**Kick-off: user-following cargo trolley for rental**

A rental firm that serves campsites, garden shows and event grounds wants a powered cargo trolley that follows the person it works for. Its customers get a minute of instruction, overload things, scrape them along gateposts and leave them in the rain. We plan 200 trolleys a year.

What it must do:
- Carry 100 kg, with at least 90 litres of room for loose goods.
- Follow one person, up to 2 m ahead, at 4 km/h with the full load. In a crowd it must never change to somebody else.
- Climb 5 degrees of short grass fully loaded, and stand on an 8 degree ramp with the power off.
- Stop within 0.8 m from walking pace on the level. The person being followed must be able to reach a stop control, and it must work even if the software has hung.
- Run for three hours of mixed use on a charge, and recharge within 10 hours overnight.
- Let one person push it home when the battery is flat.
- Obey the 2.4 GHz radio handsets with which depot staff park their machines.

Limits:
- No wider than 700 mm, for site gates, and no longer than 1,000 mm.
- Loading edge no higher than 650 mm.
- No more than 35 kg empty, so that two people can lift it into a van.
- Pass over hoses and cable ramps 40 mm high.
- Work in rain, on wet grass and in full sun, from 0 to 40 °C.

The depot has hand tools only. A broken outer panel must come off without touching the running gear.

Cost: aim for €2,000 ex works per trolley, with no more than €60,000 spent on tooling. Processes and suppliers are open.

The designer's answer:

I size everything for 135 kg: the 100 kg load plus the 35 kg limit on the trolley, or 1,324 N. On 5 degrees of grass the slope takes 115 N and rolling, at a guessed 8 % of the weight, another 105 N. That makes 220 N, or 11 N m at each of two driven wheels of 100 mm radius. Standing on 8 degrees takes 184 N.

**Knowing whom to follow**

A camera or a radio beacon can lose its person in a crowd, and either needs processing that the cost aim doesn't like. A thin line in the user's hand can't change to somebody else. Its length gives the distance and its angle the direction. If the user lets go, it runs home and the trolley stops.

The line winds in one layer on a 50 mm drum. Each turn takes 160 mm, so 2.2 m needs 13.8 turns, within the 16 of a bought absolute encoder. A constant-torque spring of 0.05 N m at 25.4 mm radius pulls with 2 N, which a hand hardly notices. A loose grip would whip home, so six magnets under the aluminium drum brake it by eddy currents. I estimate 0.8 N for each m/s, which limits it to about 2.4 m/s; that is to be tested.

The line leaves through a small arm that swings 35 degrees each way and turns an angle sensor. The arm's nose is a close-wound spring, which folds when the docked grip is knocked.

**Wheels and drive**

Two driven wheels steer by their difference in speed, with two swivel casters behind. With the casters in front, 150 mm wheels would meet every sill first; now the 200 mm tyres do. The drive axle lies 546 mm ahead of the trailing caster wheels. A load spread evenly puts about 770 N on the driven pair, so the grass climb asks for a friction of about 0.3.

Each wheel has a 24 V, 200 W motor of 0.64 N m at 3,000 rpm and a 24:1 spur gearhead. At 80 % efficiency that gives 12.3 N m against the 11 needed, with 24 N m at the driver's 20 A limit. The speed is 125 rpm, or 1.3 m/s. A self-locking worm gear of the same ratio would hold the slope by itself, but its efficiency is below 50 %, so it gives less than 7.7 N m, and nobody could push the trolley home.

Spur gears run backward, so each motor carries a spring-applied brake of 0.6 N m. Through the gears the pair gives 2 × 0.6 × 24 / 0.1 = 288 N at the tyres, against 184 N on the ramp. A latching lever under the front skirt frees each brake for pushing. Each lever works a switch in the stop circuit, so the trolley can't be driven with a brake released.

If the whole load lies in the bin's front half, one drive wheel carries about 560 N. Hung on the gearhead's output, 74 mm out from its face, that would put 41 N m into the gearhead's bearings. I give the wheel its own 17 mm axle in two 6203 bearings, 34 mm apart between centres. The wheel's middle lies 30 mm beyond the outer one, so under the weight alone the axle sees 17 N m and 35 MPa there. The outer bearing takes 1,050 N, about a ninth of its dynamic rating. The axle is C45 steel and its housing turned aluminium.

The casters are bought complete, rated at 90 kg each. With everything piled at the back each carries about 460 N.

**Frame and body**

The frame is two rails and three cross members of 25 × 1.5 mm square S355 tube, welded. The wheel stands 79 mm outboard of the rail's middle and tries to roll it with 44 N m. I put a cross member on the axle's line, where that gives 51 MPa over the section at its vent hole and about 130 MPa at the hole's edge. The 4 mm motor bracket has two ears welded up the rail's inner wall, so that the thin bottom wall doesn't take the moment alone. Aluminium tube would save under 2 kg, but it softens at the welds, and this frame will be dropped off kerbs.

A 1.5 mm aluminium deck on the frame carries the battery, the electronics box and the line's module underneath, all on pressed-in studs and standoffs. Sheet parts are laser-cut and bent, so they need no tools of their own.

The bin is the largest piece. An injection mould for it would cost more than the whole tooling budget. I thermoform it in black ABS from 10 mm sheet, which stretches to about 4 mm. Such a wall is soft at the rim, so 15 mm square aluminium tubes are taped inside: one along each side, and one bent round the rear just above the push handle. A 220 N push there gives 52 MPa in the rear tube if its ends are held rigidly and 104 MPa if they are free.

Below the bin sit a formed ABS cover and four separate skirts in white ASA, which keeps its colour outdoors. Each skirt comes off by two or three nuts, reached from underneath; the end skirts also have two taped pads each. Apart from a caster swung outward, the hub covers stand out furthest, so they meet the gatepost first. They are moulded, because they need a spigot and a screw boss, and one screw frees each.

**Power, wiring and stopping**

The pack is 25.2 V and 15 Ah, or 378 Wh. The electronics sit in a sealed aluminium box with a plastic lid that lets the radio through. Six plugs join it to the harness, each keyed differently, so a depot can't cross them. The cables to the drives and to the line's module run forward through clips under the deck. From the clips the motors' leads drop straight to their sockets, about 120 mm above the ground; slack loops would hang to about 70 mm, where brushwood could catch them.

The stop button sits in the front wall, 440 mm up, facing the user. It lies in series with both release switches and cuts the relay, the brakes' current and the drivers' enable without the processor. Its lead runs down a conduit to a coupling under the deck, so the bin lifts off without cutting a wire.

**Building it**

Weld and coat the frame, bolt on the casters, then the gearmotors, axles and wheels. The deck goes on with the line's module already hung from it, then the wired box, the harness and the battery. The cover, skirts and grip follow, and the bin comes last on six screws.

**Check against the brief**

- Payload 100 kg: at rest the axles, bearings, cross member and casters carry it, by the sums above. The motor brackets' welds to the 1.5 mm rail walls, kerb blows and overloading have to be worked out, then tested.
- Room: 0.44 m² × 240 mm is about 105 litres, level with the front edge. Met as drawn.
- Following: 2.2 m of line reaches a hand at hip height about 2.1 m ahead, and the speed is 1.3 m/s (4.7 km/h). Met, and the line stays with whoever holds it. Beyond 35 degrees to the side the arm is on its stop and reads no further.
- Grass climb and ramp: torque and brakes are enough by calculation, with a guessed rolling drag. With the load spread, the tyres' grip on wet grass is to be tested. Missed with it all at the back: the driven wheels then carry only about 410 N, and the climb would need a friction above 0.54. On the ramp the braked wheels may then slide too. So the casters need spring-applied brakes as well, with a hand release for pushing that opens the stop circuit as the levers do, at some cost and weight. Their torque, and a lead that can cross the swivel, have to be worked out. Would the buyer accept that a full load must be spread out for the climb?
- Stop: 288 N on 135 kg takes 0.40 m. The motors' rotors, geared 24:1, add up to 0.1 m, and a tenth of a second's delay 0.13 m. Met by calculation if the tyres grip, which takes a friction of 0.37 with the load spread. With it all at the back they may slide, so the casters' brakes must share the stop; their part has to be worked out, then tested. Missed with heavy goods high up in front, which can tip the trolley. The grip's radio may add another tenth of a second at most, which makes 0.76 m; that is to be tested too.
- Stop control: the button works without the software, but from 2 m ahead the user has to step back to reach it. Missed with the line far out. The grip needs its own stop button, whose radio receiver opens the stop circuit without the processor, also when the signal fails; it adds cost and a battery, and whether the arm's sprung nose still holds the heavier grip straight has to be worked out. The model that follows still lacks this button, the caster brakes, the shorter bin and the obstacle sensor, and can't be released without all four.
- Three hours: to be tested. A full pack allows 126 W on average, but the charger stops at 4.1 V a cell, which costs about a tenth; full load on grass without a break draws over 200 W and empties the pack in under two hours. If the firm's mix of use averages more than the pack allows, it must grow.
- Charging: 15 Ah at 2 A is 7.5 hours plus the taper. Met.
- Pushing home: possible with both levers latched and the casters' brakes released; the effort is to be tested. The handle is only about 500 mm up, so one stoops: it needs a taller push bar, unless the buyer, still to be asked, accepts that.
- Radio handset: receiver fitted, but not shown to understand the depot's handsets. Their protocol has to be had from the firm; range to be tested.
- Width: 616 mm over the hub covers, 626 mm with both casters swung outward. Met.
- Length: about 892 mm with the grip docked. Met.
- Loading edge: 543 mm at its highest. Met as drawn.
- Mass: I estimate 31 kg as drawn, which leaves 4 kg for the four missing changes, and for larger wheels and a push bar if the buyer wants them; to be weighed with them.
- Clearance: 70 mm under the motor brackets, 50 mm at the caster forks. Met, but climbing is missed from rest: with the load spread, a firm 40 mm hose asks about 25 N m of each driven wheel, against 24, and a friction of about 1.1. The casters then need a push of more than 750 N, against 480. Wheels, casters and drive torque must all grow, or the buyer be asked to bridge such hoses. Driving the loaded wheels up a cable ramp is to be tested.
- Rain, sun and 0 to 40 °C: to be tested.
- Panels: met, with hand tools. The front skirt has to be passed over the grip, and the side skirts carry switches or a button, whose leads must be freed. The cover behind them comes off only after the bin.
- Cost: not costed, nor are the six forming tools and the hub cover's mould, against €60,000; both need quotes. The line in place of a camera, the formed bin, the laser-cut sheet and the bought running gear serve it. The four missing changes work against it; the obstacle sensor has to be priced first, since one fit to guard people outdoors could take much of the €2,000.

Weak spots remain. The bin reaches about 175 mm ahead of the drive axle, so a heavy load high up in front can tip the trolley in an emergency stop. Stronger brakes would make that worse. Heavy goods belong low and spread out, and a label inside each long side of the bin says so. That isn't enough: the bin's front wall must move back behind the drive axle, and the walls rise to keep 90 litres. How far has to be worked out for a full load piled against it, and the climb again, as the driven wheels lose weight. There is no bumper or obstacle sensor. It needs a sensor that opens the stop circuit before anyone ahead is within the stopping distance at the speed of the moment, so that the user can still take the grip and lead it slowly from close by; false stops in rain and tall grass are to be tested.

design.py (build123d, millimetres) builds the pieces and their assembly, and ends with product, the parts list, where each made piece names the folder of its shop programs. Its other words: bodies: what moves as one, the first standing still; joins: how the copies of a body hold; joints: a tree, each at 0 in the pose drawn; holds_by: the pair that keeps a setting, or hand, or load; flexible: thin and springy; stops: copies that meet at the end of a range; couples: gears, screws, belts and cables; followers: pushed along until they touch; rolls: how it runs on the floor; cables: drawn only; order: each copy with the way it comes from, and how far; show: about six seconds of the product at work; comes_out: pulls right out; along: threaded on before the wire is fixed; carries: the load of its use; yearly: how many are made in a year; spec: the ratings, loads, sizes and flows of such a product; drives: what moves each axis; tools: tool points with their payload; unit: two parts of one bought reducer or screw. Part 1 of 4:

FILE: design.py
"""A cargo trolley that follows its user on a tether. x to its right, y forward, z up."""
import functools
import math

from build123d import *


SIDES = (-1, 1)  # left, right
SLIP, GLUE = 0.03, 0.1  # on a diameter
CLEAR = {2: 2.4, 3: 3.4, 4: 4.5, 5: 5.5, 6: 6.6, 8: 9}  # clearance holes, ISO 273

# Plan of the bin's rim. Every wall below it lies an inset inside this outline.
HALF_WIDTH, CORNER_R = 305, 45
REAR_Y, REAR_CORNER_Y = -406, -322
FRONT_Y, FRONT_CORNER_Y = 410, 336  # bow of the front

# Bin
BAND_TOP, STEP_Z, RIM_Z, FRONT_RIM_Z = 240, 473, 543, 484
BIN_WALL, BIN_FOOT_R = 4, 12
BIN_BELLY = [(BAND_TOP, 16), (355, 8.5), (STEP_Z - 6, 3.5)]  # height, inset
BIN_COLLAR = [(STEP_Z, 1.5), (RIM_Z, 0)]
LEDGE = 0.8  # the collar's step is formed as a ramp that ends outside in a sharp ledge
SLOPE_FROM, SLOPE_TO = 270, 366
HOOK_YS, HOOK_TOP = (115, -171), 527
HOOK = [(58, -19, 6), (73, 0, 3.5), (87, 0, 3.5), (64, -31, 5)]  # half of the slot round a strap hook
HANDLE_TOP = 521
HANDLE = [(83, 0, 6), (88, -12, 6), (61, -42, 6)]
BIN_SCREW_YS, BIN_HOLE, BIN_WASHER = (-310, 0, 310), 10, (6.6, 22, 2)  # wide holes let the plastic grow 1.2 mm in the sun
STIFFENER, STIFFENER_LENGTH, STIFFENER_Z, TAPE_T = (15, 1.5, 2), 650, 484, 1.1  # a square tube inside each flat wall, under its hooks
RIM_BAR_Z, RIM_BAR_R, RIM_BAR_END, RIM_STRAIGHT = 535, 60, -200, 30  # the same tube, bent to a U inside the rear rim, takes a push on the handle into the side walls
BOW_TAPE, LEG_TAPE = 400, 90
LOAD_LABEL, LOAD_LABEL_T, LOAD_LABEL_Z = (90, 32, 3), 0.3, 517  # inside each long side, between the hooks
STOP_X, STOP_Z, STOP_D, STOP_HOLE = 235, 440, 22, 22.5  # the stop button faces the user from the front wall
CONDUIT, CONDUIT_BEHIND, CONDUIT_FROM, CONDUIT_HOLE = (12, 1, 210), 32, 2, 16  # guards its lead down to the floor
STOP_PLUG, STOP_SOCKET, STOP_SOCKET_X, STOP_THREAD = (9.5, 28), (12, 28), 145, (8, 7)  # IEC 61076-2-104 M8 coupling under the deck; its plug passes conduit and holes

# Chassis cover and skirts
COVER_WALL, BAND_R, BAND_INNER_R = 3, 7.5, 5
SKIRT_WALL, SKIRT_GAP = 2, 1.2  # the gap takes the scatter of both formed walls
SKIRT_TOP, SKIRT_BOTTOM, SIDE_SKIRT_BOTTOM = 228, 155, 163
FLANK = [(145, 5.3), (195, 8), (BAND_TOP, 13.5)]  # height, inset of the cover's outside
ARCH_FEET, ARCH_CROWN, ARCH_TOP, ARCH_R = (124, 326), (193, 281), 216, 10
FRONT_SEAM, FRONT_SEAM_LEAN = (72, 87), 45  # the seam's two edges at the skirt's bottom
FRONT_SEAM_R = 25  # rounds the front skirt's upper corner
REAR_SEAM, REAR_SEAM_LEAN = (-215, -228), -33
WINDOW, WINDOW_Z = (78, 32, 10), 196
FRONT_WINDOW = (78, 40, 10)  # passes the tether arm, and the grip when the module is changed
RECESS, RECESS_Y, RECESS_Z, RECESS_X, RECESS_DRAFT = (80, 25, 2.5), 35, 198, 297, 15  # right recess
COVER_MARGIN = 6  # the cover is cut back this far behind windows and recesses
POCKET_D, POCKET_PITCH, POCKET_ROWS = 100, 115, (3, 6)  # lighten the cover where it only lies between deck and bin
SWITCH_Y, LAMP_Y, SOCKET_Y = 55, 28, 7
ROCKER_CUT, PANEL_HOLE, LAMP_HOLE = (22.2, 19.2, 2), 16.2, 4
SKIRT_STUD, SKIRT_STUD_HOLE = (16, 1, 10), 7  # M4, bonded to the skirts: head, its thickness, shank
SKIRT_STUD_Z, SKIRT_STUD_X, SKIRT_STUD_YS = 200, 110, (96, -60, -205)
SKIRT_PAD, SKIRT_PAD_Z, SKIRT_PAD_YS = (20, 12, 1), 185, (137, -285)  # foam tape under the end skirts' legs

# Frame and deck
TUBE, TUBE_WALL = 25, 1.5
FRAME_TUBE = (TUBE, TUBE_WALL, 3)
DECK_T, DECK_INSET = 1.5, 22
DECK_TOP = BAND_TOP - COVER_WALL
FRAME_TOP = DECK_TOP - DECK_T
FRAME_BOTTOM = FRAME_TOP - TUBE
RAIL_X, RAIL_LENGTH = 195, 700
CROSS_LENGTH, MIDDLE_CROSS_Y, VENT_D = 2 * RAIL_X - TUBE, 14, 4
DECK_SCREW_YS, DECK_HOLE = (-155, 155), 6.5
RIVET_NUTS = {5: (7, 12), 6: (9, 14)}  # thread: body, length
PLATE_T, PLATE_R = 4, 4
SHEET_T, SHEET_R = 1.5, 1.5
STUD_D, POST_D, POST_LENGTH = 5, 7.1, 25  # self-clinching M5 studs and M4 standoffs
SMALL_STUD = (3, 10)
POST_Z = DECK_TOP - POST_LENGTH

# Drive: stations along the axle, from the centre line
AXLE_Y, TYRE_R, WHEEL_X = 232, 100, 274
MOTOR_D, MOTOR_LENGTH, MOTOR_LIFT, MOTOR_FLANGE, MOTOR_BOLTS = 80, 105, 20, (84, 6), 68
MOTOR_SHAFT, MOTOR_OUTLET = 8, 15
BRAKE_D, BRAKE_LENGTH, BRAKE_PCD = 64, 20, 56
LEVER_LENGTH, LEVER_THROW, LEVER_SEAT = 75, 20, (61, 15, 3)  # the brake's hand release ends 25 mm behind the tyres' front; its groove's diameter, start and width
LEVER_RING, LEVER_LOBE, KNOB = 72, 1.5, (22, 14, 6)
BRAKE_BLOCK, BRAKE_BLOCK_Z = (15, 20, 8), 5  # the brake's socket and the microswitch on it let the battery tray pass
RELEASE_SWITCH, RELEASE_HOLES, RELEASE_GAP = (6.5, 13, 6), (4.5, 6.5), 0.5  # its holes: behind its face, and apart
PLUNGER_D, PLUNGER_COLLAR, PLUNGER_TRAVEL = 2.5, (3.2, 1), (-0.3, 1.2)
ENCODER_D, ENCODER_LENGTH, ENCODER_EARS = 42, 10, 52
GEARHEAD, GEARHEAD_LIFT, RATIO = (86, 92, 50), 18, 24
BRACKET_X, BRACKET_WIDTH, BRACKET_FLANGE = 200, 104, 36
BRACKET_EAR = (22, 6)  # each flange runs up the rail's inner wall and is welded to it: height, and width at the tip
GEARHEAD_X = BRACKET_X - GEARHEAD[2]
MOTOR_X = GEARHEAD_X - MOTOR_LENGTH
BRAKE_X = MOTOR_X - BRAKE_LENGTH
HOUSING_X = BRACKET_X + PLATE_T
FACE_BOLTS, REGISTER_D, REGISTER_DEPTH = (52, 30), 47, 3  # gearhead's face: four M6 and a register
FLANGE_D, FLANGE_T, FLANGE_FLATS, BARREL_D = 74, 8, 56, 48  # bearing housing
AXLE_BEARING, BEARING_GAP, SEAL = (17, 40, 12), 22, (25, 40, 7)  # 6203 and a DIN 3760 seal
BEARING_SPAN = 2 * AXLE_BEARING[2] + BEARING_GAP
JOURNAL_D, FIXED_SEAT_D, FREE_SEAT_D, END_FLOAT = 17.005, 39.995, 40.015, 0.5  # k5, K7 and H7: the inboard bearing floats
CIRCLIP, CIRCLIP_GROOVE, SEAL_Z = (34.7, 42.5, 1.75), 1.85, BEARING_SPAN + 3  # DIN 472
HOUSING_LENGTH = SEAL_Z + SEAL[2]
STUB_D, STUB_LENGTH, COLLAR_D, COLLAR_T = 15, 28, 22, 5  # the axle's end in the gearhead
KEY, KEY_LENGTH, KEY_DEPTH, KEY_ROOM = 5, 20, 3, 2.3  # DIN 6885
KEY_ZS = (-20, 67)
RIM_T, RIM_D, RIM_WIDTH, RIM_FLANGE_D, RIM_PCD = 1.5, 102, 44, 120, 62  # 4 inch split rim
HUB_X = HOUSING_X + BEARING_SPAN
HUB_FACE = WHEEL_X - RIM_T - HUB_X
HUB_D, HUB_T, HUB_PILOT, HUB_LENGTH = 80, 8, 32, 35
THREAD_FROM, AXLE_END = BEARING_SPAN + HUB_LENGTH - 1, 100
TREAD_BLOCKS, TREAD_DEPTH, BEAD_GRIP, SIDEWALL_RIB = 56, 3.5, 2.5, (80, 29, 1.5)
TREAD_GROOVE, CHEVRON = 3, 4
CAP_D, CAP_EDGE, CAP_CROWN, CAP_WALL, CAP_SCREW_R, CAP_SEAT = 135, 29, 34, 2.2, 34, 3

# Casters
CASTER_X, PIVOT_Y, TRAIL, CASTER_R, CASTER_WIDTH = 190, -266, 48, 75, 50
CASTER_TOP = FRAME_BOTTOM - PLATE_T
CASTER_PLATE, CASTER_BOLTS, RACE_D, RACE_T = (100, 80), (80, 60), 62, 8  # the screws stand beside the fork
WELD_NUT, WELD_NUT_PILOT = (8, 14, 6.5), (10.5, 0.8)  # DIN 929
FORK_GAP, FORK_T, LEG_R = 56, 4, 25
CASTER_RIM_D, CASTER_HUB, CASTER_WEB, CASTER_PCD, CASTER_NOTCHES = 78, 40, 4, 59, 40
CASTER_BEARING = (10, 26, 8)  # 6000

# Mudguards and battery
GUARD_X, GUARD_WIDTH, GUARD_STUDS, GUARD_STUD_Y = 262, 48, 24, 240
PACK, PACK_Y, PAD_T, PAD_SQUEEZED = (105, 150, 70), 108, 6, 4
PACK_Z = FRAME_TOP - PAD_SQUEEZED - PACK[2]
TRAY_PLAY, TRAY_FLANGE, TRAY_LIP, TRAY_STUDS = 1, 22, 20, (134, 110)
PACK_SOCKET_X, PACK_SOCKET_Z = 30, 196
FUSE_AT, FUSE_EARS, FUSE_BLOCK = (245, 50), 56, (32, 42, 38)  # just behind the right skirt, its cover downward

# Electronics
BOX, BOX_Y, BOX_LIP, BOX_SEAM, BOX_STUDS = (250, 170, 52), -150, 18, 0.5, (160, 125, (0, -158))
BOX_FLOOR, BOX_BOTTOM, BOX_FRONT = FRAME_TOP - SHEET_T, FRAME_TOP - BOX[2], BOX_Y + BOX[1] / 2
LID_T, GASKET_T, LID_POST, LID_SCREW_OUT, BEAD = 3, 5, 5, 10, 7
GASKET_SQUEEZED = LID_POST - SHEET_T  # the lid is screwed hard against its standoffs, which squeezes the foam by 30 %
LID_SCREWS = [(x, s * (BOX[1] / 2 + LID_SCREW_OUT)) for s in SIDES for x in (-100, 0, 100)] + [(s * (BOX[0] / 2 + LID_SCREW_OUT), y) for s in SIDES for y in (-55, 55)]
PORTS = dict(zip(("left drive", "left signals", "supply", "tether", "right signals", "right drive"), range(-100, 101, 40)))  # x of the box's sockets
PORT_D, PORT_HOLE, PORT_TAIL, PORT_THREAD, PLUG_END, RUN_Z = 21, 21.2, 16, (14, 22), 52, 204
PORT_FLANGE, SEAL_T, SEAL_SQUEEZED = 26, 1, 0.8
PORT_CODES = dict(zip(PORTS, (70, 110, 150, 210, 250, 290)))  # degrees from the master key to the coding key: a plug fits only its own socket
PORT_BORE, PORT_FLOOR, PORT_KEYS, PORT_KEY_HEIGHT = 16, 10, (3, 1.6), 1.2
BOARD_T, BOARD_MARGIN, BOARD_POST_D, BOARD_POST = 1.6, 5, 4.2, 10
CONTROLLER, CONTROLLER_Y = (110, 70), -193
DRIVER, DRIVER_X, DRIVER_Y, DRIVER_POST = (60, 80), 90, -170, 5
HEAT_PAD, HEAT_PAD_AT, HEAT_PAD_T = (40, 24, 1), (-5.5, 7), 4  # behind a driver's bridge, squeezed against the box's floor
SOCKETS = {  # on the controller, seen from its parts side
    "left encoder": (50, 17), "left brake": (50, 3), "left driver": (50, -13),
    "right encoder": (-50, 17), "right brake": (-50, 3), "right driver": (-50, -13),
    "switch": (37, 30), "charger": (27, 30), "supply": (17, 30), "reel": (4, 30), "angle": (-9.5, 30), "relay": (-20, 30), "stop": (-29, 30), "mode": (-38, 30)}
TERMINALS = {"motor": (-11, 33), "supply": (11, 33), "signal": (0, -35)}  # on a driver
TERMINAL_PITCH, BRIDGE_Y = 5.08, 8
CHOPPER, CHOPPER_AT, CHOPPER_SOCKETS, CHOPPER_PITCH = (58, 40), (-25, -135), {"bus": (-7, 14), "resistor": (7, 14)}, 5
RESISTOR, RESISTOR_AT, RESISTOR_BODY, RESISTOR_HOLES, RESISTOR_LUGS = (50, 29), (-28, -97), 13, (39.7, 21.4), 66
RELAY_AT, RELAY_EAR, RELAY_POSTS = (25, -123), 24, (16, 18)
LANE_X, CLIP_YS, CLIP_ARM = 105, (60, 140), 14
MAIN_D, POWER_D, SIGNAL_D, PAIR_D, LEAD_D = 4.4, 3.6, 4, 3, 1.6  # cables
SOCKET_PITCH, SMALL_PITCH = 2.5, 2  # JST XH and PH

# Tether module
ARM_Y, LINE_Z, LINE_D, LINE_RISE, SWING, LINE_OUT = 372, 177, 0.8, 30, 35, 2200
DRUM_D, DRUM_WIDTH, REEL_D, REEL_FLANGE, REEL_HUB, REEL_Y = 50, 12, 60, 2, 18, 305
REEL_X = (DRUM_D + LINE_D) / 2
MAGNET, MAGNET_COUNT, MAGNET_PCD, MAGNET_GAP, MAGNET_BOSS = (12, 5), 6, 40, 1, 15.5  # north and south up in turn, under the aluminium reel
CASE, CASE_AT, CASE_R, CASE_WALL, CASE_Z, SPLIT_Z, CASE_LID = (96, 126), (16, 325), 7, 2.5, 158, 200, 4
CASE_SCREWS = [(CASE_AT[0] + sx * (CASE[0] / 2 - CASE_R), CASE_AT[1] + sy * (CASE[1] / 2 - CASE_R)) for sx in SIDES for sy in SIDES]
CASE_EARS, DRAINS, PILOT_D, SPOT_FACE = [(-39, 290), (-39, 358), (71, 335)], [(-20, 300), (45, 360)], 2.3, (6.4, 1)
SMALL_BEARING, SEAT_BOSS, SEAT_THROUGH = (6, 13, 5), 20, 11  # 686
SMALL_SEAT, LEAD_IN = SMALL_BEARING[1] - 0.05, 0.5
DOWELS, DOWEL, DOWEL_DEPTH, DOWEL_BOSS = [(-27, 325), (59, 355)], (3, 10), 6, 9
DOWEL_TIGHT, DOWEL_FREE = DOWEL[0] - 0.04, DOWEL[0] + 0.02
SENSOR_SHAFT, SHAFT_FLAT = 6, 0.5
REEL_Z, SET_SCREW_Z, CASSETTE_Z, TOWER_Z = 167, 192, 209, 223
CASSETTE, CASSETTE_EARS, STORE_D, STORE_AT, POT_EARS, EAR_T = (50, 10), 60, 28, 32, 32, 2
ARM_Z, ARM_WIDTH, ARM_LENGTH, ARM_HUB, ARM_SCREW_Z = 188, 15, 26, 18, 193
ARM_STUB, NOSE_FROM, NOSE = (14, 14, 35), 24, 66  # along the line: the stub's diameter, start and end; the nose's start and end
NOSE_D, NOSE_WIRE, INSERT = 10, 1.8, (3, 4, 4)
ARM_BEARING_ZS = (SPLIT_Z + 1, TOWER_Z - 7)
EYE = (2, 6, 4)
BALL_D, BALL_AT, BALL_ENDS = 16, NOSE - 1, (-5.3, 7.2)  # on the nose's tip; the grip's cone rolls round it and can't jam
NOSE_TIP = BALL_AT + BALL_ENDS[1]
GRIP_D, GRIP_LENGTH, GRIP_MOUTH, GRIP_SOCKET, BUFFER_D, BUFFER_T = 36, 60, 19, 8, 11, 3
GRIP_WALL, KNOT_D, KNOT_Z = 2, 8, 11


# ---------------------------------------------------------------- sketch helpers
def slant(degrees):
    return math.tan(math.radians(degrees))


def grid(dx, dy, at=(0, 0)):
    return [(at[0] + sx * dx / 2, at[1] + sy * dy / 2) for sx in SIDES for sy in SIDES]


def circle_of(d, count, start):
    return [(d / 2 * math.cos(a), d / 2 * math.sin(a)) for a in (math.radians(start + 360 * k / count) for k in range(count))]


def outline(corners, plane=Plane.XY):
    """A closed outline; a corner's third number is its radius."""
    with BuildSketch(plane) as sketch:
        Polygon(*[c[:2] for c in corners], align=None)
        for x, y, *radius in corners:
            if radius:
                fillet(sketch.vertices().sort_by_distance((x, y, 0))[0], radius[0])
    return sketch.sketch


def both_halves(half, at=(0, 0)):
    """The corners of a symmetric outline from those of its right half."""
    return [(at[0] + x, at[1] + y, *r) for x, y, *r in half + [(-x, y, *r) for x, y, *r in reversed(half)]]


def pane(size, at, plane, grow=0):
    with BuildSketch(plane) as sketch:
        with Locations(at):
            RectangleRounded(size[0] + 2 * grow, size[1] + 2 * grow, size[2] + grow)
    return sketch.sketch


def discs(d, points=((0, 0),), z=0):
    with BuildSketch(Plane.XY.offset(z)) as sketch:
        with Locations(*points):
            Circle(d / 2)
    return sketch.sketch


def flatted(d, z, flat=SHAFT_FLAT):
    """A round with one flat, toward +x."""
    with BuildSketch(Plane.XY.offset(z)) as sketch:
        Circle(d / 2)
        with Locations((d - flat, 0)):
            Rectangle(d, d, mode=Mode.SUBTRACT)
    return sketch.sketch


def beyond_flat(d, z):
    """What a flat takes off a shaft."""
    with BuildSketch(Plane.XY.offset(z)) as sketch:
        with Locations((d - SHAFT_FLAT, 0)):
            Rectangle(d, d)
    return sketch.sketch


def hexagon(flats, z=0):
    with BuildSketch(Plane.XY.offset(z)) as sketch:
        RegularPolygon(flats / 2, 6, major_radius=False)
    return sketch.sketch


def broken(steps):
    """(radius, z) corners of a turned profile given as (diameter, z) or (diameter, z, chamfer)."""
    points, out = [Vector(s[0] / 2, s[1]) for s in steps], []
    for k, (p, step) in enumerate(zip(points, steps)):
        beside = (points[k - 1], points[(k + 1) % len(points)])
        out += [p + (q - p).normalized() * step[2] for q in beside] if len(step) > 2 else [p]
    return [(p.X, p.Y) for p in out]


def turned(steps):
    return outline(broken(steps), Plane.XZ)


def sleeve(bore, d, length, z=0):
    return [(bore, z), (d, z), (d, z + length), (bore, z + length)]


def folded(middle, t, r, plane):
    """The section of bent sheet, from the corners of its middle line."""
    with BuildSketch(plane) as sketch:
        with BuildLine():
            FilletPolyline(*middle, radius=r + t / 2)
        trace(line_width=t)
    return sketch.sketch


def wedge(r, middle, half, z):
    """A sector about the origin, half an angle to each side of its middle."""
    return outline([(0, 0), *circle_of(2 * r, 1, middle - half), *circle_of(2 * r, 1, middle + half)], Plane.XY.offset(z))


def bow_angle(tip, corner_y):
    return 2 * math.atan((abs(tip - corner_y) - CORNER_R) / (HALF_WIDTH - CORNER_R))


def plan(z, inset):
    """The trolley's outline at a height: straight sides, bowed ends, round corners."""
    cx, r = HALF_WIDTH - CORNER_R, CORNER_R - inset
    with BuildSketch(Plane.XY.offset(z)) as sketch:
        with BuildLine():
            for tip, cy, way in ((FRONT_Y, FRONT_CORNER_Y, 1), (REAR_Y, REAR_CORNER_Y, -1)):
                bow = bow_angle(tip, cy)
                x, y = cx + r * math.sin(bow), cy + way * r * math.cos(bow)
                ThreePointArc((-x, y), (0, tip - way * inset), (x, y))
                for side in SIDES:
                    TangentArc((side * (cx + r), cy), (side * x, y), tangent=(0, way))
            for side in SIDES:
                Line((side * (cx + r), REAR_CORNER_Y), (side * (cx + r), FRONT_CORNER_Y))
        make_face()
    return sketch.sketch.face()


def wall_at(rows, z):
    """Inset and lean, at a height, of the wall that is lofted through these rows."""
    def inset(h):
        return sum(value * math.prod((h - other) / (height - other) for other, _ in rows if other != height) for height, value in rows)
    return inset(z), inset(z + 0.5) - inset(z - 0.5)


def on_side(rows, side, y, z):
    """The plane that touches a side wall there: z outward, y up."""
    inset, lean = wall_at(rows, z)
    return Plane((side * (HALF_WIDTH - inset), y, z), x_dir=(0, side, 0), z_dir=(side, 0, lean))


def on_end(rows, end, x, z):
    """The same on the bowed front (1) or rear (-1) wall."""
    tip, corner_y = (FRONT_Y, FRONT_CORNER_Y) if end > 0 else (REAR_Y, REAR_CORNER_Y)
    inset, lean = wall_at(rows, z)
    r = CORNER_R + (HALF_WIDTH - CORNER_R) / math.sin(bow_angle(tip, corner_y)) - inset
    nx, ny = x / r, end * math.sqrt(1 - (x / r) ** 2)
    return Plane((x, tip - end * (inset + r) + r * ny, z), x_dir=(-ny, nx, 0), z_dir=(nx, ny, lean))


# ---------------------------------------------------------------- bin, cover and skirts
BIN_SCREWS = [(s * RAIL_X, y) for s in SIDES for y in BIN_SCREW_YS]
DECK_SCREWS = [(s * RAIL_X, y) for s in SIDES for y in DECK_SCREW_YS]
DECK_SCREW_ROOM = 12
FRONT, REAR = Plane.XZ.offset(-FRONT_Y), Plane.XZ.offset(-REAR_Y)
FAR = 2 * FRONT_Y  # beyond every wall
STOP_SEAT = on_end(BIN_BELLY, 1, STOP_X, STOP_Z)
CONDUIT_WAY = Plane(STOP_SEAT.offset(-CONDUIT_BEHIND).origin, x_dir=STOP_SEAT.x_dir, z_dir=-STOP_SEAT.y_dir)
CONDUIT_FOOT = [tuple(Axis(CONDUIT_WAY.origin, CONDUIT_WAY.z_dir).intersect(Plane.XY.offset(BAND_TOP)))[:2]]
STUD_SEATS = [on_end(FLANK, end, s * SKIRT_STUD_X, SKIRT_STUD_Z) for end in (1, -1) for s in SIDES] + [on_side(FLANK, s, y, SKIRT_STUD_Z) for s in SIDES for y in SKIRT_STUD_YS]


@functools.cache
def bin_body(wall=0, above=0):
    """The bin as a solid, or with a wall the room in it."""
    (ramp_z, ramp), (_, root), (_, rim) = BIN_BELLY[-1], *BIN_COLLAR
    rise, run_out = wall * slant(10), wall * slant(30)  # keep the wall even over the step
    with BuildPart() as body:
        loft([plan(z + (wall if z == BAND_TOP else rise), inset + wall) for z, inset in BIN_BELLY])
        fillet(body.faces().sort_by(Axis.Z)[0].edges(), BIN_FOOT_R - wall)
        collar = plan(STEP_Z + run_out, root + wall)
        loft([plan(ramp_z + rise, ramp + wall), collar if wall else plan(STEP_Z, root + LEDGE)])
        loft([collar, plan(RIM_Z + above, rim + wall)])
    return body.part


def slope_cut():
    return outline([(0, RIM_Z), (SLOPE_FROM, RIM_Z, 60), (SLOPE_TO, FRONT_RIM_Z, 20), (FAR, FRONT_RIM_Z), (FAR, FAR), (0, FAR)], Plane.YZ)


def hook_cut(y):
    return outline(both_halves(HOOK, (y, HOOK_TOP)), Plane.YZ)


def handle_cut():
    return outline(both_halves(HANDLE, (0, HANDLE_TOP)), REAR)


def make_bin():
    with BuildPart() as part:
        add(bin_body())
        add(bin_body(BIN_WALL, 1), mode=Mode.SUBTRACT)
        for cut in (slope_cut(), *map(hook_cut, HOOK_YS)):
            extrude(cut, FAR, both=True, mode=Mode.SUBTRACT)
        extrude(handle_cut(), CORNER_R, both=True, mode=Mode.SUBTRACT)
        for d, points in ((BIN_HOLE, BIN_SCREWS), (CONDUIT_HOLE, CONDUIT_FOOT)):
            extrude(discs(d, points, BAND_TOP), 2 * BIN_WALL, both=True, mode=Mode.SUBTRACT)
        with BuildSketch(STOP_SEAT):
            Circle(STOP_HOLE / 2)
        extrude(amount=2 * BIN_WALL, both=True, mode=Mode.SUBTRACT)
    return part.part


@functools.cache
def flank(inset, top=BAND_TOP, radius=0):
    """The crowned body of the chassis, an inset inside the cover's outer face."""
    with BuildPart() as body:
        loft([plan(z, row + inset) for z, row in FLANK])
        if top < BAND_TOP:
            split(bisect_by=Plane.XY.offset(top), keep=Keep.BOTTOM)
        if radius:
            fillet(body.faces().sort_by(Axis.Z)[-1].edges(), radius)
    return body.part


def cover_room():
    return flank(COVER_WALL, DECK_TOP, BAND_INNER_R)


def arch_at(z):
    """Rear and front edge of the wheel arch at a height."""
    return [foot + (crown - foot) * (z - SKIRT_BOTTOM) / (ARCH_TOP - SKIRT_BOTTOM) for foot, crown in zip(ARCH_FEET, ARCH_CROWN)]


def arch_cut():
    rear, front = arch_at(0)
    return outline([(rear, 0), (front, 0), (ARCH_CROWN[1], ARCH_TOP, ARCH_R), (ARCH_CROWN[0], ARCH_TOP, ARCH_R)], Plane.YZ)


def seam(y, lean, z):
    return y + (z - SKIRT_BOTTOM) * slant(lean), z


def window_cut(plane, grow=0):
    return pane(FRONT_WINDOW if plane is FRONT else WINDOW, (0, WINDOW_Z), plane, grow)


def arm_notch_cut():
    width, height, radius = FRONT_WINDOW
    half, top = width / 2 + COVER_MARGIN, WINDOW_Z + height / 2 + COVER_MARGIN
    return outline(both_halves([(half, 0), (half, top, radius)]), FRONT)


def recess_cut():
    return pane(RECESS, (RECESS_Y, RECESS_Z), Plane.YZ, COVER_MARGIN)


COVER_HOLES = ((BIN_HOLE, BIN_SCREWS), (DECK_SCREW_ROOM, DECK_SCREWS), (CONDUIT_HOLE, CONDUIT_FOOT))
POCKETS = [tuple(place.position)[:2] for place in GridLocations(POCKET_PITCH, POCKET_PITCH, *POCKET_ROWS)]


def make_chassis_cover():
    with BuildPart() as part:
        add(flank(0, BAND_TOP, BAND_R))
        add(cover_room(), mode=Mode.SUBTRACT)
        split(bisect_by=Plane.XY.offset(SKIRT_BOTTOM))
        for cut in (arch_cut(), recess_cut()):
            extrude(cut, FAR, both=True, mode=Mode.SUBTRACT)
        for cut in (arm_notch_cut(), window_cut(REAR, COVER_MARGIN)):
            extrude(cut, CORNER_R, both=True, mode=Mode.SUBTRACT)
        for d, points in (*COVER_HOLES, (POCKET_D, POCKETS)):
            extrude(discs(d, points, BAND_TOP), 2 * COVER_WALL, both=True, mode=Mode.SUBTRACT)
        with BuildSketch(*STUD_SEATS):
            Circle(SKIRT_STUD_HOLE / 2)
        extrude(amount=2 * COVER_WALL, both=True, mode=Mode.SUBTRACT)
    return part.part


@functools.cache
def skirt_band():
    with BuildPart() as band:
        add(flank(-SKIRT_GAP - SKIRT_WALL, SKIRT_TOP))
        add(flank(-SKIRT_GAP), mode=Mode.SUBTRACT)
        split(bisect_by=Plane.XY.offset(SKIRT_BOTTOM))
    return band.part


def front_seam_cut():
    """All that lies behind the front skirt's slanted edge."""
    foot, top = (seam(FRONT_SEAM[1], FRONT_SEAM_LEAN, z) for z in (0, SKIRT_TOP))
    past = top[0] + FRONT_SEAM_R
    return outline([foot, (*top, FRONT_SEAM_R), (past, SKIRT_TOP), (past, RIM_Z), (-FAR, RIM_Z), (-FAR, 0)], Plane.YZ)


def rear_seam_cut():
    """All that lies ahead of the rear skirt's slanted edge."""
    return outline([*(seam(REAR_SEAM[1], REAR_SEAM_LEAN, z) for z in (0, RIM_Z)), (FAR, RIM_Z), (FAR, 0)], Plane.YZ)


def make_front_skirt():
    with BuildPart() as part:
        add(skirt_band())
        for cut in (front_seam_cut(), arch_cut()):
            extrude(cut, FAR, both=True, mode=Mode.SUBTRACT)
        extrude(window_cut(FRONT), CORNER_R, both=True, mode=Mode.SUBTRACT)
    return part.part


def make_rear_skirt():
    with BuildPart() as part:
        add(skirt_band())
        extrude(rear_seam_cut(), FAR, both=True, mode=Mode.SUBTRACT)
        extrude(window_cut(REAR), CORNER_R, both=True, mode=Mode.SUBTRACT)
    return part.part


def side_skirt_outline():
    front, rear = (FRONT_SEAM[0], FRONT_SEAM_LEAN), (REAR_SEAM[0], REAR_SEAM_LEAN)
    return outline([(*seam(*rear, SIDE_SKIRT_BOTTOM), 8), (*seam(*front, SIDE_SKIRT_BOTTOM), 8), (*seam(*front, SKIRT_TOP), 2), (*seam(*rear, SKIRT_TOP), 2)], Plane.YZ)


@functools.cache
def side_body(wall=0):
    """The right flank with its switch recess: all that lies inside the skirt's outer face, or a wall further in."""
    floor, depth = RECESS_X - wall, HALF_WIDTH - RECESS_X + wall
    with BuildPart() as pocket:
        grow = wall * slant(45 - RECESS_DRAFT / 2)
        loft([pane(RECESS, (RECESS_Y, RECESS_Z), Plane.YZ.offset(floor + x), grow + x * slant(RECESS_DRAFT)) for x in (0, depth)])
        fillet(pocket.faces().sort_by(Axis.X)[0].edges(), 0.5 + wall)
    with BuildPart() as body:
        add(flank(wall - SKIRT_GAP - SKIRT_WALL))
        add(pocket.part, mode=Mode.SUBTRACT)
    return body.part


def fitting_cuts(side):
    """Left: rocker switch, lamp and charging socket. Right: the mode button."""
    with BuildSketch(Plane.YZ) as cuts:
        with Locations((SOCKET_Y, RECESS_Z)):
            Circle(PANEL_HOLE / 2)
        if side < 0:
            with Locations((LAMP_Y, RECESS_Z)):
                Circle(LAMP_HOLE / 2)
            with Locations((SWITCH_Y, RECESS_Z)):
                RectangleRounded(*ROCKER_CUT)
    return cuts.sketch


def side_skirt(side):
    with BuildPart() as part:
        add(side_body())
        add(side_body(SKIRT_WALL), mode=Mode.SUBTRACT)
        extrude(side_skirt_outline(), FAR, dir=(1, 0, 0), mode=Mode.INTERSECT)
        extrude(fitting_cuts(side), FAR, mode=Mode.SUBTRACT)
        if side < 0:
            mirror(about=Plane.YZ, mode=Mode.REPLACE)
    return part.part


def make_left_skirt():
    return side_skirt(-1)


def make_right_skirt():
    return side_skirt(1)


# ---------------------------------------------------------------- frame and sheet metal
def tube_section(plane, size=FRAME_TUBE):
    side, wall, r = size
    with BuildSketch(plane) as sketch:
        RectangleRounded(side, side, r)
        RectangleRounded(side - 2 * wall, side - 2 * wall, r - wall, mode=Mode.SUBTRACT)
    return sketch.sketch


def make_rail():
    with BuildPart() as part:
        extrude(tube_section(Plane.XZ), RAIL_LENGTH / 2, both=True)
        for thread, ys in ((6, BIN_SCREW_YS), (5, DECK_SCREW_YS)):
            d = RIVET_NUTS[thread][0]
            with Locations(*[(0, y, TUBE / 2) for y in ys]):
                CounterSinkHole(d / 2, d / 2 + 0.5, 2 * TUBE_WALL, 90)
    return part.part


def make_cross_member():
    with BuildPart() as part:
        extrude(tube_section(Plane.YZ), CROSS_LENGTH / 2, both=True)
        extrude(discs(VENT_D), -TUBE, mode=Mode.SUBTRACT)
    return part.part


def make_bin_stiffener():
    with BuildPart() as part:
        extrude(tube_section(Plane.YZ, STIFFENER), STIFFENER_LENGTH / 2, both=True)
    return part.part


# Middle line of the rim bar: a leg, a corner, the bow, a corner and a leg, with a straight for the bender's clamp at each end of the bow
RIM_BAR_FACE = wall_at(BIN_COLLAR, RIM_BAR_Z)[0] + BIN_WALL + TAPE_T
RIM_BAR_INSET = RIM_BAR_FACE + STIFFENER[0] / 2
RIM_BAR_X, RIM_BAR_Y = HALF_WIDTH - RIM_BAR_INSET, REAR_Y + RIM_BAR_INSET
RIM_BOW_R = CORNER_R + (HALF_WIDTH - CORNER_R) / math.sin(bow_angle(REAR_Y, REAR_CORNER_Y)) - RIM_BAR_INSET
RIM_REACH = math.hypot(RIM_BOW_R - RIM_BAR_R, RIM_STRAIGHT)  # from the bow's centre to a corner's
RIM_BOW = math.degrees(math.asin((RIM_BAR_X - RIM_BAR_R) / RIM_REACH) - math.asin(RIM_STRAIGHT / RIM_REACH))  # to each side
RIM_LEG = RIM_BAR_END - RIM_BAR_Y - RIM_BOW_R + math.sqrt(RIM_REACH**2 - (RIM_BAR_X - RIM_BAR_R) ** 2)
RIM_BAR_BENDS = [(90 - RIM_BOW, RIM_BAR_R, RIM_STRAIGHT), (2 * RIM_BOW, RIM_BOW_R, RIM_STRAIGHT), (90 - RIM_BOW, RIM_BAR_R, RIM_LEG)]  # angle, radius, straight after it
TAPE_WIDTH = STIFFENER[0] - 2 * STIFFENER[2]


def make_rim_bar():
    """220 N on the handle, the full trolley on 5 degrees of grass, bend it by 3.4 mm at 56 MPa and leave 8 MPa in the wall."""
    start = (-RIM_BAR_X, RIM_BAR_END)
    with BuildPart() as part:
        with BuildLine() as middle:
            run = PolarLine(start, RIM_LEG, -90)
            for angle, radius, straight in RIM_BAR_BENDS:
                bend = JernArc(run @ 1, run % 1, radius, angle)
                run = PolarLine(bend @ 1, straight, direction=bend % 1)
        sweep(tube_section(Plane((*start, 0), x_dir=(1, 0, 0), z_dir=(0, -1, 0)), STIFFENER), middle.line)
    return part.part


def rim_tape(x, y, width, length):
    """The tape between the wall and the rim bar, within a rectangle."""
    with BuildPart() as part:
        with Locations((x, y, RIM_BAR_Z)):
            Box(width, length, TAPE_WIDTH)
        add(bin_body(BIN_WALL, 1), mode=Mode.INTERSECT)
        extrude(plan(RIM_BAR_Z, RIM_BAR_FACE), TAPE_WIDTH, both=True, mode=Mode.SUBTRACT)
    return part.part


def make_bow_tape():
    return rim_tape(0, REAR_Y, BOW_TAPE, 2 * CORNER_R)


def make_leg_tape():
    return rim_tape(HALF_WIDTH, RIM_BAR_END - RIM_LEG / 2, CORNER_R, LEG_TAPE)


def make_stop_conduit():
    d, wall, length = CONDUIT
    return revolved(sleeve(d - 2 * wall, d, length))


BRACKET_LOW, BRACKET_HIGH = GEARHEAD_LIFT - GEARHEAD[1] / 2 - 2, FRAME_BOTTOM - TYRE_R
BRACKET_LINE = both_halves([((BRACKET_WIDTH - PLATE_T) / 2, PLATE_T - BRACKET_FLANGE), ((BRACKET_WIDTH - PLATE_T) / 2, PLATE_T / 2)])
BRACKET_BORE = REGISTER_D + 0.4
EAR_X, EAR_Z, EAR_TOP = (BRACKET_WIDTH - PLATE_T) / 2, RAIL_X - TUBE / 2 - BRACKET_X, BRACKET_HIGH + BRACKET_EAR[0]
EAR_CORNERS = [(BRACKET_HIGH, PLATE_T - BRACKET_FLANGE), (EAR_TOP, EAR_Z - BRACKET_EAR[1]), (EAR_TOP, EAR_Z), (BRACKET_HIGH, EAR_Z)]


def make_motor_bracket():
    """A channel under the rail, with two ears beside it. Origin on the axle, in the gearhead's face; y is up."""
    with BuildPart() as part:
        extrude(folded(BRACKET_LINE, PLATE_T, PLATE_R, Plane.XZ.offset(-BRACKET_LOW)), BRACKET_HIGH - BRACKET_LOW, dir=(0, 1, 0))
        for side in SIDES:
            extrude(outline(EAR_CORNERS, Plane.YZ.offset(side * EAR_X)), PLATE_T / 2, both=True)
        extrude(discs(BRACKET_BORE), PLATE_T, mode=Mode.SUBTRACT)
        extrude(discs(CLEAR[6], grid(*FACE_BOLTS)), PLATE_T, mode=Mode.SUBTRACT)
    return part.part


def make_caster_plate():
    with BuildPart() as part:
        with BuildSketch():
            RectangleRounded(CASTER_PLATE[0] + 8, CASTER_PLATE[1] + 8, 8)
            with GridLocations(*CASTER_BOLTS, 2, 2):
                Circle(WELD_NUT_PILOT[0] / 2, mode=Mode.SUBTRACT)
        extrude(amount=PLATE_T)
    return part.part


GUARD_POINTS = [(s * GUARD_X + dx * GUARD_STUDS / 2, GUARD_STUD_Y) for s in SIDES for dx in SIDES]
TRAY_POINTS, BOX_POINTS = grid(*TRAY_STUDS, (0, PACK_Y)), grid(*BOX_STUDS)
FUSE_POINTS = [(FUSE_AT[0], FUSE_AT[1] + s * FUSE_EARS / 2) for s in SIDES]
DECK_STUDS = BOX_POINTS + GUARD_POINTS + TRAY_POINTS + FUSE_POINTS
CLIP_POINTS = [(s * (LANE_X + CLIP_ARM), y) for s in SIDES for y in CLIP_YS]
STOP_LINK_Y = round(CONDUIT_FOOT[0][1])
STOP_POINTS = [(STOP_SOCKET_X - STOP_SOCKET[1] / 2, STOP_LINK_Y - CLIP_ARM)]
DECK_POSTS = CASE_EARS + CLIP_POINTS + STOP_POINTS


def make_deck():
    with BuildPart() as part:
        extrude(plan(0, DECK_INSET), DECK_T, dir=(0, 0, 1))
        for d, points in ((BIN_HOLE, BIN_SCREWS), (DECK_HOLE, DECK_SCREWS), (STUD_D, DECK_STUDS), (POST_D, DECK_POSTS), (CONDUIT_HOLE, CONDUIT_FOOT)):
            extrude(discs(d, points), DECK_T, mode=Mode.SUBTRACT)
    return part.part


def guard_line():
    """Middle line of the mudguard: the arch's flanks, carried on up to the deck."""
    low, high = SKIRT_BOTTOM + 2, FRAME_TOP - SHEET_T / 2
    return [(arch_at(z)[k] - GUARD_STUD_Y + (2 * k - 1) * SHEET_T, z - FRAME_TOP) for k, z in ((0, low), (0, high), (1, high), (1, low))]


def make_mudguard():
    with BuildPart() as part:
        extrude(folded(guard_line(), SHEET_T, SHEET_R, Plane.YZ), GUARD_WIDTH / 2, both=True)
        extrude(discs(CLEAR[5], [(s * GUARD_STUDS / 2, 0) for s in SIDES]), -SHEET_T, mode=Mode.SUBTRACT)
    return part.part


TRAY_X, TRAY_Y, TRAY_HEIGHT = (PACK[0] + TRAY_PLAY + SHEET_T) / 2, (PACK[1] + TRAY_PLAY + SHEET_T) / 2, FRAME_TOP - PACK_Z
TRAY_HAT = both_halves([(TRAY_X + TRAY_FLANGE, TRAY_HEIGHT - SHEET_T / 2), (TRAY_X, TRAY_HEIGHT - SHEET_T / 2), (TRAY_X, -SHEET_T / 2)])
TRAY_LIPS = both_halves([(TRAY_Y, TRAY_LIP), (TRAY_Y, -SHEET_T / 2)])
RELIEF = SHEET_R + 1.5 * SHEET_T  # a flange stops this far short of the next wall's middle


def make_battery_tray():
    with BuildPart() as part:
        extrude(folded(TRAY_HAT, SHEET_T, SHEET_R, Plane.XZ), TRAY_Y - RELIEF, both=True)
        extrude(folded(TRAY_LIPS, SHEET_T, SHEET_R, Plane.YZ), TRAY_X - RELIEF, both=True)
        extrude(discs(CLEAR[5], grid(*TRAY_STUDS), TRAY_HEIGHT), -SHEET_T, mode=Mode.SUBTRACT)
    return part.part


def make_battery_pad():
    with BuildPart() as part:
        extrude(pane((PACK[0] - 30, PACK[1] - 30, 5), (0, 0), Plane.XY), PAD_T)
    return part.part


def board_holes(size, at=(0, 0)):
    return grid(size[0] - 2 * BOARD_MARGIN, size[1] - 2 * BOARD_MARGIN, at)


CONTROLLER_POINTS = board_holes(CONTROLLER, (0, CONTROLLER_Y))
DRIVER_POINTS = [p for s in SIDES for p in board_holes(DRIVER, (s * DRIVER_X, DRIVER_Y))]
RELAY_POINTS = [(RELAY_AT[0], RELAY_AT[1] + RELAY_EAR)]
CHOPPER_POINTS, RESISTOR_POINTS = board_holes(CHOPPER, CHOPPER_AT), grid(*RESISTOR_HOLES, RESISTOR_AT)[::3]
BOX_FLOOR_HOLES = [(d, [(x, y - BOX_Y) for x, y in points]) for d, points in (
    (CLEAR[5], BOX_POINTS), (BOARD_POST_D, CONTROLLER_POINTS + DRIVER_POINTS + CHOPPER_POINTS), (STUD_D, RELAY_POINTS), (SMALL_STUD[0], RESISTOR_POINTS))]


def box_line(size):
    """Middle line across the electronics box, which hangs with its floor against the deck."""
    wall, lip = (size - SHEET_T) / 2, SHEET_T / 2 - BOX[2]
    return both_halves([(size / 2 + BOX_LIP, lip), (wall, lip), (wall, -SHEET_T / 2)])


# Half widths of floor bend, wall and lip: of the side walls, then of front and rear, which lap over them
BOX_HALVES = [((BOX[1] - SHEET_T) / 2 - RELIEF, BOX[1] / 2 - SHEET_T - BOX_SEAM, BOX[1] / 2 + SHEET_R - BOX_SEAM),
              ((BOX[0] - SHEET_T) / 2 - RELIEF, BOX[0] / 2, BOX[0] / 2 + BOX_LIP)]
WALL_FROM, LIP_CORNERS = RELIEF + SHEET_T / 2, (1, 15)


def box_lips(k, edge, z=0):
    """The flat of both side lips (0), or of the front and rear ones (1), with their free edges this far out."""
    half, root = BOX_HALVES[k][2], edge - BOX_LIP + SHEET_R
    lip = outline(both_halves([(half, root), (half, edge, LIP_CORNERS[k])]), Plane.XY.offset(z))
    return [lip.rotate(Axis.Z, 90 * (k + side)) for side in SIDES]


@functools.cache
def make_electronics_box():
    # the sealant round the studs in its floor isn't drawn
    with BuildPart() as part:
        for k, plane in enumerate((Plane.XZ, Plane.YZ)):
            line, (floor, wall, _) = box_line(BOX[k]), BOX_HALVES[k]
            extrude(folded(line, SHEET_T, SHEET_R, plane), floor, both=True)
            for edge, corner, _ in (line[:3], line[:2:-1]):
                extrude(folded([edge, corner, (corner[0], -WALL_FROM)], SHEET_T, SHEET_R, plane), wall, both=True)
            for lip in box_lips(k, BOX[k] / 2 + BOX_LIP, -BOX[2]):
                extrude(lip, SHEET_T, dir=(0, 0, 1))
        for d, points in BOX_FLOOR_HOLES:
            extrude(discs(d, points), -SHEET_T, mode=Mode.SUBTRACT)
        extrude(discs(POST_D, LID_SCREWS, -BOX[2]), SHEET_T, mode=Mode.SUBTRACT)
        with BuildSketch(Plane.XZ.offset(-BOX[1] / 2)):
            with Locations(*[(x, RUN_Z - FRAME_TOP) for x in PORTS.values()]):
                Circle(PORT_HOLE / 2)
        extrude(amount=SHEET_T, mode=Mode.SUBTRACT)
    return part.part


def make_seam_sealant():
    """The bead that shuts the seam and the bend reliefs in the box's front right corner."""
    with BuildPart() as part:
        for size, z, height in ((BEAD, 0, -BOX[2]), (BEAD + 2 * SHEET_R, -BOX[2], SHEET_T + SHEET_R)):
            with BuildSketch(Plane.XY.offset(z)):
                with Locations((BOX[0] / 2 - BEAD, BOX[1] / 2 - BEAD)):
                    Rectangle(size, size, align=Align.MIN)
            extrude(amount=height)
        add(make_electronics_box(), mode=Mode.SUBTRACT)
    return part.part


LID = (BOX[0] + 2 * BOX_LIP, BOX[1] + 2 * BOX_LIP, BOX_LIP)


def make_box_lid():
    """Plastic, so that the radio gets through."""
    with BuildPart() as part:
        extrude(pane(LID, (0, 0), Plane.XY), LID_T)
        extrude(discs(CLEAR[4], LID_SCREWS), LID_T, mode=Mode.SUBTRACT)
    return part.part


def make_box_gasket():
    with BuildPart() as part:
        extrude(pane(LID, (0, 0), Plane.XY), GASKET_T)
        extrude(pane((BOX[0], BOX[1], 3), (0, 0), Plane.XY), GASKET_T, mode=Mode.SUBTRACT)
        extrude(discs(POST_D + 0.4, LID_SCREWS), GASKET_T, mode=Mode.SUBTRACT)
    return part.part


def bare_board(size):
    with BuildPart() as part:
        with BuildSketch():
            Rectangle(*size)
        extrude(amount=BOARD_T)
        extrude(discs(3.2, board_holes(size)), BOARD_T, mode=Mode.SUBTRACT)
    return part.part


def make_controller_board():
    return bare_board(CONTROLLER)


def make_driver_board():
    return bare_board(DRIVER)


def make_chopper_board():
    return bare_board(CHOPPER)


# ---------------------------------------------------------------- drive wheel: z runs outward along the axle
def revolved(steps):
    with BuildPart() as part:
        revolve(turned(steps), Axis.Z)
    return part.part


SEAT_DEPTH, SHOULDER_D, SPIGOT = AXLE_BEARING[2], 34, PLATE_T + REGISTER_DEPTH - 0.5
FREE_SEAT_END, FIXED_SEAT_FROM = SEAT_DEPTH + END_FLOAT, SEAT_DEPTH + BEARING_GAP
HOUSING_OUTSIDE = [(REGISTER_D - SLIP, -SPIGOT, 0.5), (REGISTER_D - SLIP, 0), (FLANGE_D, 0, 0.5), (FLANGE_D, FLANGE_T, 0.5), (BARREL_D, FLANGE_T), (BARREL_D, HOUSING_LENGTH, 1)]
HOUSING_BORE = [(FIXED_SEAT_D, HOUSING_LENGTH, 0.8), (FIXED_SEAT_D, FIXED_SEAT_FROM), (SHOULDER_D, FIXED_SEAT_FROM), (SHOULDER_D, FREE_SEAT_END), (FREE_SEAT_D, FREE_SEAT_END), (FREE_SEAT_D, -SPIGOT, 0.8)]


def make_bearing_housing():
    with BuildPart() as part:
        revolve(turned(HOUSING_OUTSIDE + HOUSING_BORE), Axis.Z)
        extrude(discs(CIRCLIP[1], z=BEARING_SPAN), CIRCLIP_GROOVE, mode=Mode.SUBTRACT)
        Box(2 * FLANGE_D, FLANGE_FLATS, 4 * HOUSING_LENGTH, mode=Mode.INTERSECT)
        extrude(discs(CLEAR[6], grid(*FACE_BOLTS)), FLANGE_T, mode=Mode.SUBTRACT)
    return part.part


AXLE_D, AXLE_THREAD, UNDERCUT = AXLE_BEARING[0], 12, (9.5, 3)
AXLE_START = -COLLAR_T - STUB_LENGTH
AXLE_INNER = [(0, AXLE_START), (STUB_D - SLIP, AXLE_START, 1), (STUB_D - SLIP, -COLLAR_T), (COLLAR_D, -COLLAR_T, 0.5)]

AXLE_OUTER = [(COLLAR_D, 0, 0.5), (JOURNAL_D, 0), (JOURNAL_D, BEARING_SPAN), (AXLE_D - SLIP, BEARING_SPAN + 1), (AXLE_D - SLIP, THREAD_FROM, 0.8),
              (UNDERCUT[0], THREAD_FROM), (UNDERCUT[0], THREAD_FROM + UNDERCUT[1]), (AXLE_THREAD, THREAD_FROM + UNDERCUT[1]), (AXLE_THREAD, AXLE_END, 1.3), (0, AXLE_END)]
AXLE_RELIEF = [(JOURNAL_D, SEAT_DEPTH), (AXLE_D - 0.2, SEAT_DEPTH + 1.5), (AXLE_D - 0.2, FIXED_SEAT_FROM - 1.5), (JOURNAL_D, FIXED_SEAT_FROM)]  # between the journals
KEY_SEATS = [(d / 2 - KEY_DEPTH, z) for d, z in zip((STUB_D, AXLE_D), KEY_ZS)]


def key_seat(y, z):
    return Plane((0, y, z), x_dir=(0, 0, 1), z_dir=(0, 1, 0))


def make_axle():
    with BuildPart() as part:
        revolve(turned(AXLE_INNER + AXLE_OUTER[:2] + AXLE_RELIEF + AXLE_OUTER[2:]), Axis.Z)
        with BuildSketch(*[key_seat(*seat) for seat in KEY_SEATS]):
            SlotOverall(KEY_LENGTH, KEY)
        extrude(amount=KEY, mode=Mode.SUBTRACT)
    return part.part


def spacer_steps(bore, d, length):
    return [(*corner, 0.3) for corner in sleeve(bore, d, length)]


AXLE_SPACER = (AXLE_D + 0.5, COLLAR_D, BEARING_GAP)


def make_axle_spacer():
    return revolved(spacer_steps(*AXLE_SPACER))


HUB_NOSE = [(AXLE_D, 0, 0.5), (SEAL[0], 0, 0.8), (SEAL[0], HUB_FACE - HUB_T), (HUB_D, HUB_FACE - HUB_T, 0.5)]
HUB_FRONT = [(HUB_D, HUB_FACE, 0.5), (HUB_PILOT - 0.1, HUB_FACE), (HUB_PILOT - 0.1, HUB_LENGTH, 1), (AXLE_D, HUB_LENGTH, 0.5)]
RIM_BOLTS, CAP_SCREW = circle_of(RIM_PCD, 4, 45), [(0, -CAP_SCREW_R)]


def keyway(bore, z=0):
    with BuildSketch(Plane.XY.offset(z)) as sketch:
        Rectangle(KEY, bore / 2 + KEY_ROOM, align=(Align.CENTER, Align.MIN))
    return sketch.sketch


def make_wheel_hub():
    with BuildPart() as part:
        revolve(turned(HUB_NOSE + HUB_FRONT), Axis.Z)
        extrude(keyway(AXLE_D), HUB_LENGTH, mode=Mode.SUBTRACT)
        extrude(discs(6, RIM_BOLTS), HUB_LENGTH, mode=Mode.SUBTRACT)
        extrude(discs(4, CAP_SCREW), HUB_LENGTH, mode=Mode.SUBTRACT)
    return part.part


def dish(wall):
    """Half section under the hub cover's outer face, or a wall further in."""
    r, top = CAP_D / 2 - wall, CAP_CROWN - wall
    with BuildSketch(Plane.XZ) as sketch:
        with BuildLine():
            crown = TangentArc((0, top), (r - 4, top - 2), tangent=(1, 0))
            edge = TangentArc(crown @ 1, (r, CAP_EDGE), tangent=crown % 1)
            Polyline(edge @ 1, (0, CAP_EDGE), (0, top))
        make_face()
    return sketch.sketch


CAP_SPIGOT, CAP_SPIGOT_END, CAP_BORE, CAP_ROOT_R = RIM_D - 2 * RIM_T - 0.8, 12, 8.6, 0.6


def cap_screw_room():
    """The counterbore that the hub cover's screw goes down."""
    seat, hole, bore = RIM_T + CAP_SEAT, CLEAR[4] / 2, CAP_BORE / 2
    with BuildPart() as room:
        revolve(outline([(0, RIM_T), (hole, RIM_T), (hole, seat), (bore - 0.2, seat, CAP_ROOT_R), (bore + 0.2, CAP_CROWN), (0, CAP_CROWN)], Plane.XZ), Axis.Z)
    return room.part


def make_hub_cover():
    """Origin in the wheel's middle plane. A spigot centres it in the rim and one sunk screw holds it."""
    inside = CAP_CROWN - CAP_WALL - 0.4
    spigot = turned([(CAP_SPIGOT - 2.4, CAP_SPIGOT_END), (CAP_SPIGOT, CAP_SPIGOT_END, 0.4), (CAP_SPIGOT + 0.5, inside), (CAP_SPIGOT - 2.9, inside)])
    with BuildPart() as part:
        revolve(dish(0) - dish(CAP_WALL) + spigot, Axis.Z)
        with Locations((*CAP_SCREW[0], RIM_T)):
            Cone(CAP_BORE / 2 + 1.4, CAP_BORE / 2 + 1.9, inside + 0.5 - RIM_T, align=(Align.CENTER, Align.CENTER, Align.MIN))
        roots = [edge for edge in part.edges() if CAP_EDGE + 1 < edge.center().Z < inside + 0.4 and edge.bounding_box().size.X < CAP_SPIGOT + 2 and edge.is_closed]
        fillet(roots, CAP_ROOT_R)
        with Locations(CAP_SCREW[0]):
            add(cap_screw_room(), mode=Mode.SUBTRACT)
    return part.part


def make_rim_half():
    well, flange = (RIM_D - RIM_T) / 2, (RIM_WIDTH + RIM_T) / 2
    with BuildPart() as part:
        revolve(folded([(HUB_PILOT / 2, RIM_T / 2), (well, RIM_T / 2), (well, flange), (RIM_FLANGE_D / 2, flange)], RIM_T, 2, Plane.XZ), Axis.Z)
        extrude(discs(CLEAR[6], RIM_BOLTS), RIM_T, mode=Mode.SUBTRACT)
        extrude(discs(CLEAR[4], CAP_SCREW), RIM_T, mode=Mode.SUBTRACT)
    return part.part


def tyre_section(half):
    return outline(half + [(r, -z, *radius) for r, z, *radius in reversed(half)], Plane.XZ)


def make_drive_tyre():
    """Block tread: two grooves round it, cross grooves in the shoulders, and chevrons between them in the crown. A rib rings each sidewall."""
    bead, rib = RIM_WIDTH / 2, 9
    with BuildPart() as part:
        revolve(tyre_section([((RIM_D - BEAD_GRIP) / 2, bead, 2.5), (RIM_FLANGE_D / 2 + 1, bead), (RIM_FLANGE_D / 2 + 3, 26), (76, 31, 25), (TYRE_R - 5, 25, 10), (TYRE_R, 10, 30)]), Axis.Z)
        for side in SIDES:
            revolve(turned(sleeve(2 * (TYRE_R - TREAD_DEPTH), 2 * TYRE_R + 2, 3, side * rib - 1.5)), Axis.Z, mode=Mode.SUBTRACT)
            with Locations((0, 0, side * SIDEWALL_RIB[1])):
                Torus(SIDEWALL_RIB[0], SIDEWALL_RIB[2])
        shoulder = [(TYRE_R - TREAD_DEPTH, rib), (TYRE_R - TREAD_DEPTH - 4, 22), (TYRE_R - 18, 31), (TYRE_R + 1, 31), (TYRE_R + 1, rib)]
        grooves = [extrude(outline([(r, side * z) for r, z in shoulder], Plane.XZ), TREAD_GROOVE / 2, both=True, mode=Mode.PRIVATE) for side in SIDES]
        flank_line = [(CHEVRON, -rib), (0, 0), (CHEVRON, rib)]
        chevron = outline(flank_line + [(y + TREAD_GROOVE, z) for y, z in reversed(flank_line)], Plane.YZ.offset(TYRE_R - TREAD_DEPTH + 0.5))
        for groove in (*grooves, extrude(chevron, TREAD_DEPTH + 1, dir=(1, 0, 0), mode=Mode.PRIVATE)):
            with PolarLocations(0, TREAD_BLOCKS):
                add(groove, mode=Mode.SUBTRACT)
    return part.part


def make_axle_key():
    with BuildPart() as part:
        with BuildSketch():
            SlotOverall(KEY_LENGTH, KEY)
        extrude(amount=KEY)
    return part.part


def make_circlip():
    with BuildPart() as part:
        revolve(turned(sleeve(*CIRCLIP)), Axis.Z)
        extrude(wedge(CIRCLIP[1], 90, 15, 0), CIRCLIP[2], mode=Mode.SUBTRACT)
    return part.part


def make_shaft_seal():
    bore, d, width = SEAL
    return revolved([(bore, width - 2), (bore + 2, 1), (bore + 4, 1), (bore + 4, width - 1.5), (d - 4, width - 1.5), (d - 4, 0), (d, 0, 0.5), (d, width), (bore + 3, width), (bore, width - 1)])


# ---------------------------------------------------------------- gearmotor, bought
MOTOR_BEARING, MOTOR_BEARING_ZS, MOTOR_REGISTER = (8, 22, 7), (3, MOTOR_LENGTH - 10), (50, 2)
MOTOR_POINTS, BRAKE_POINTS, ENCODER_POINTS = grid(MOTOR_BOLTS, MOTOR_BOLTS), circle_of(BRAKE_PCD, 3, 60), circle_of(ENCODER_EARS, 2, 90)
INPUT_LENGTH, OUTPUT_FROM, OUTLET = 15, 15.2, 6


def outlet(d, z, size):
    """The keyed socket on the rear of a motor or encoder."""
    return pane((*size, 1), (0, z), Plane.YZ.offset(d / 2 - 2))
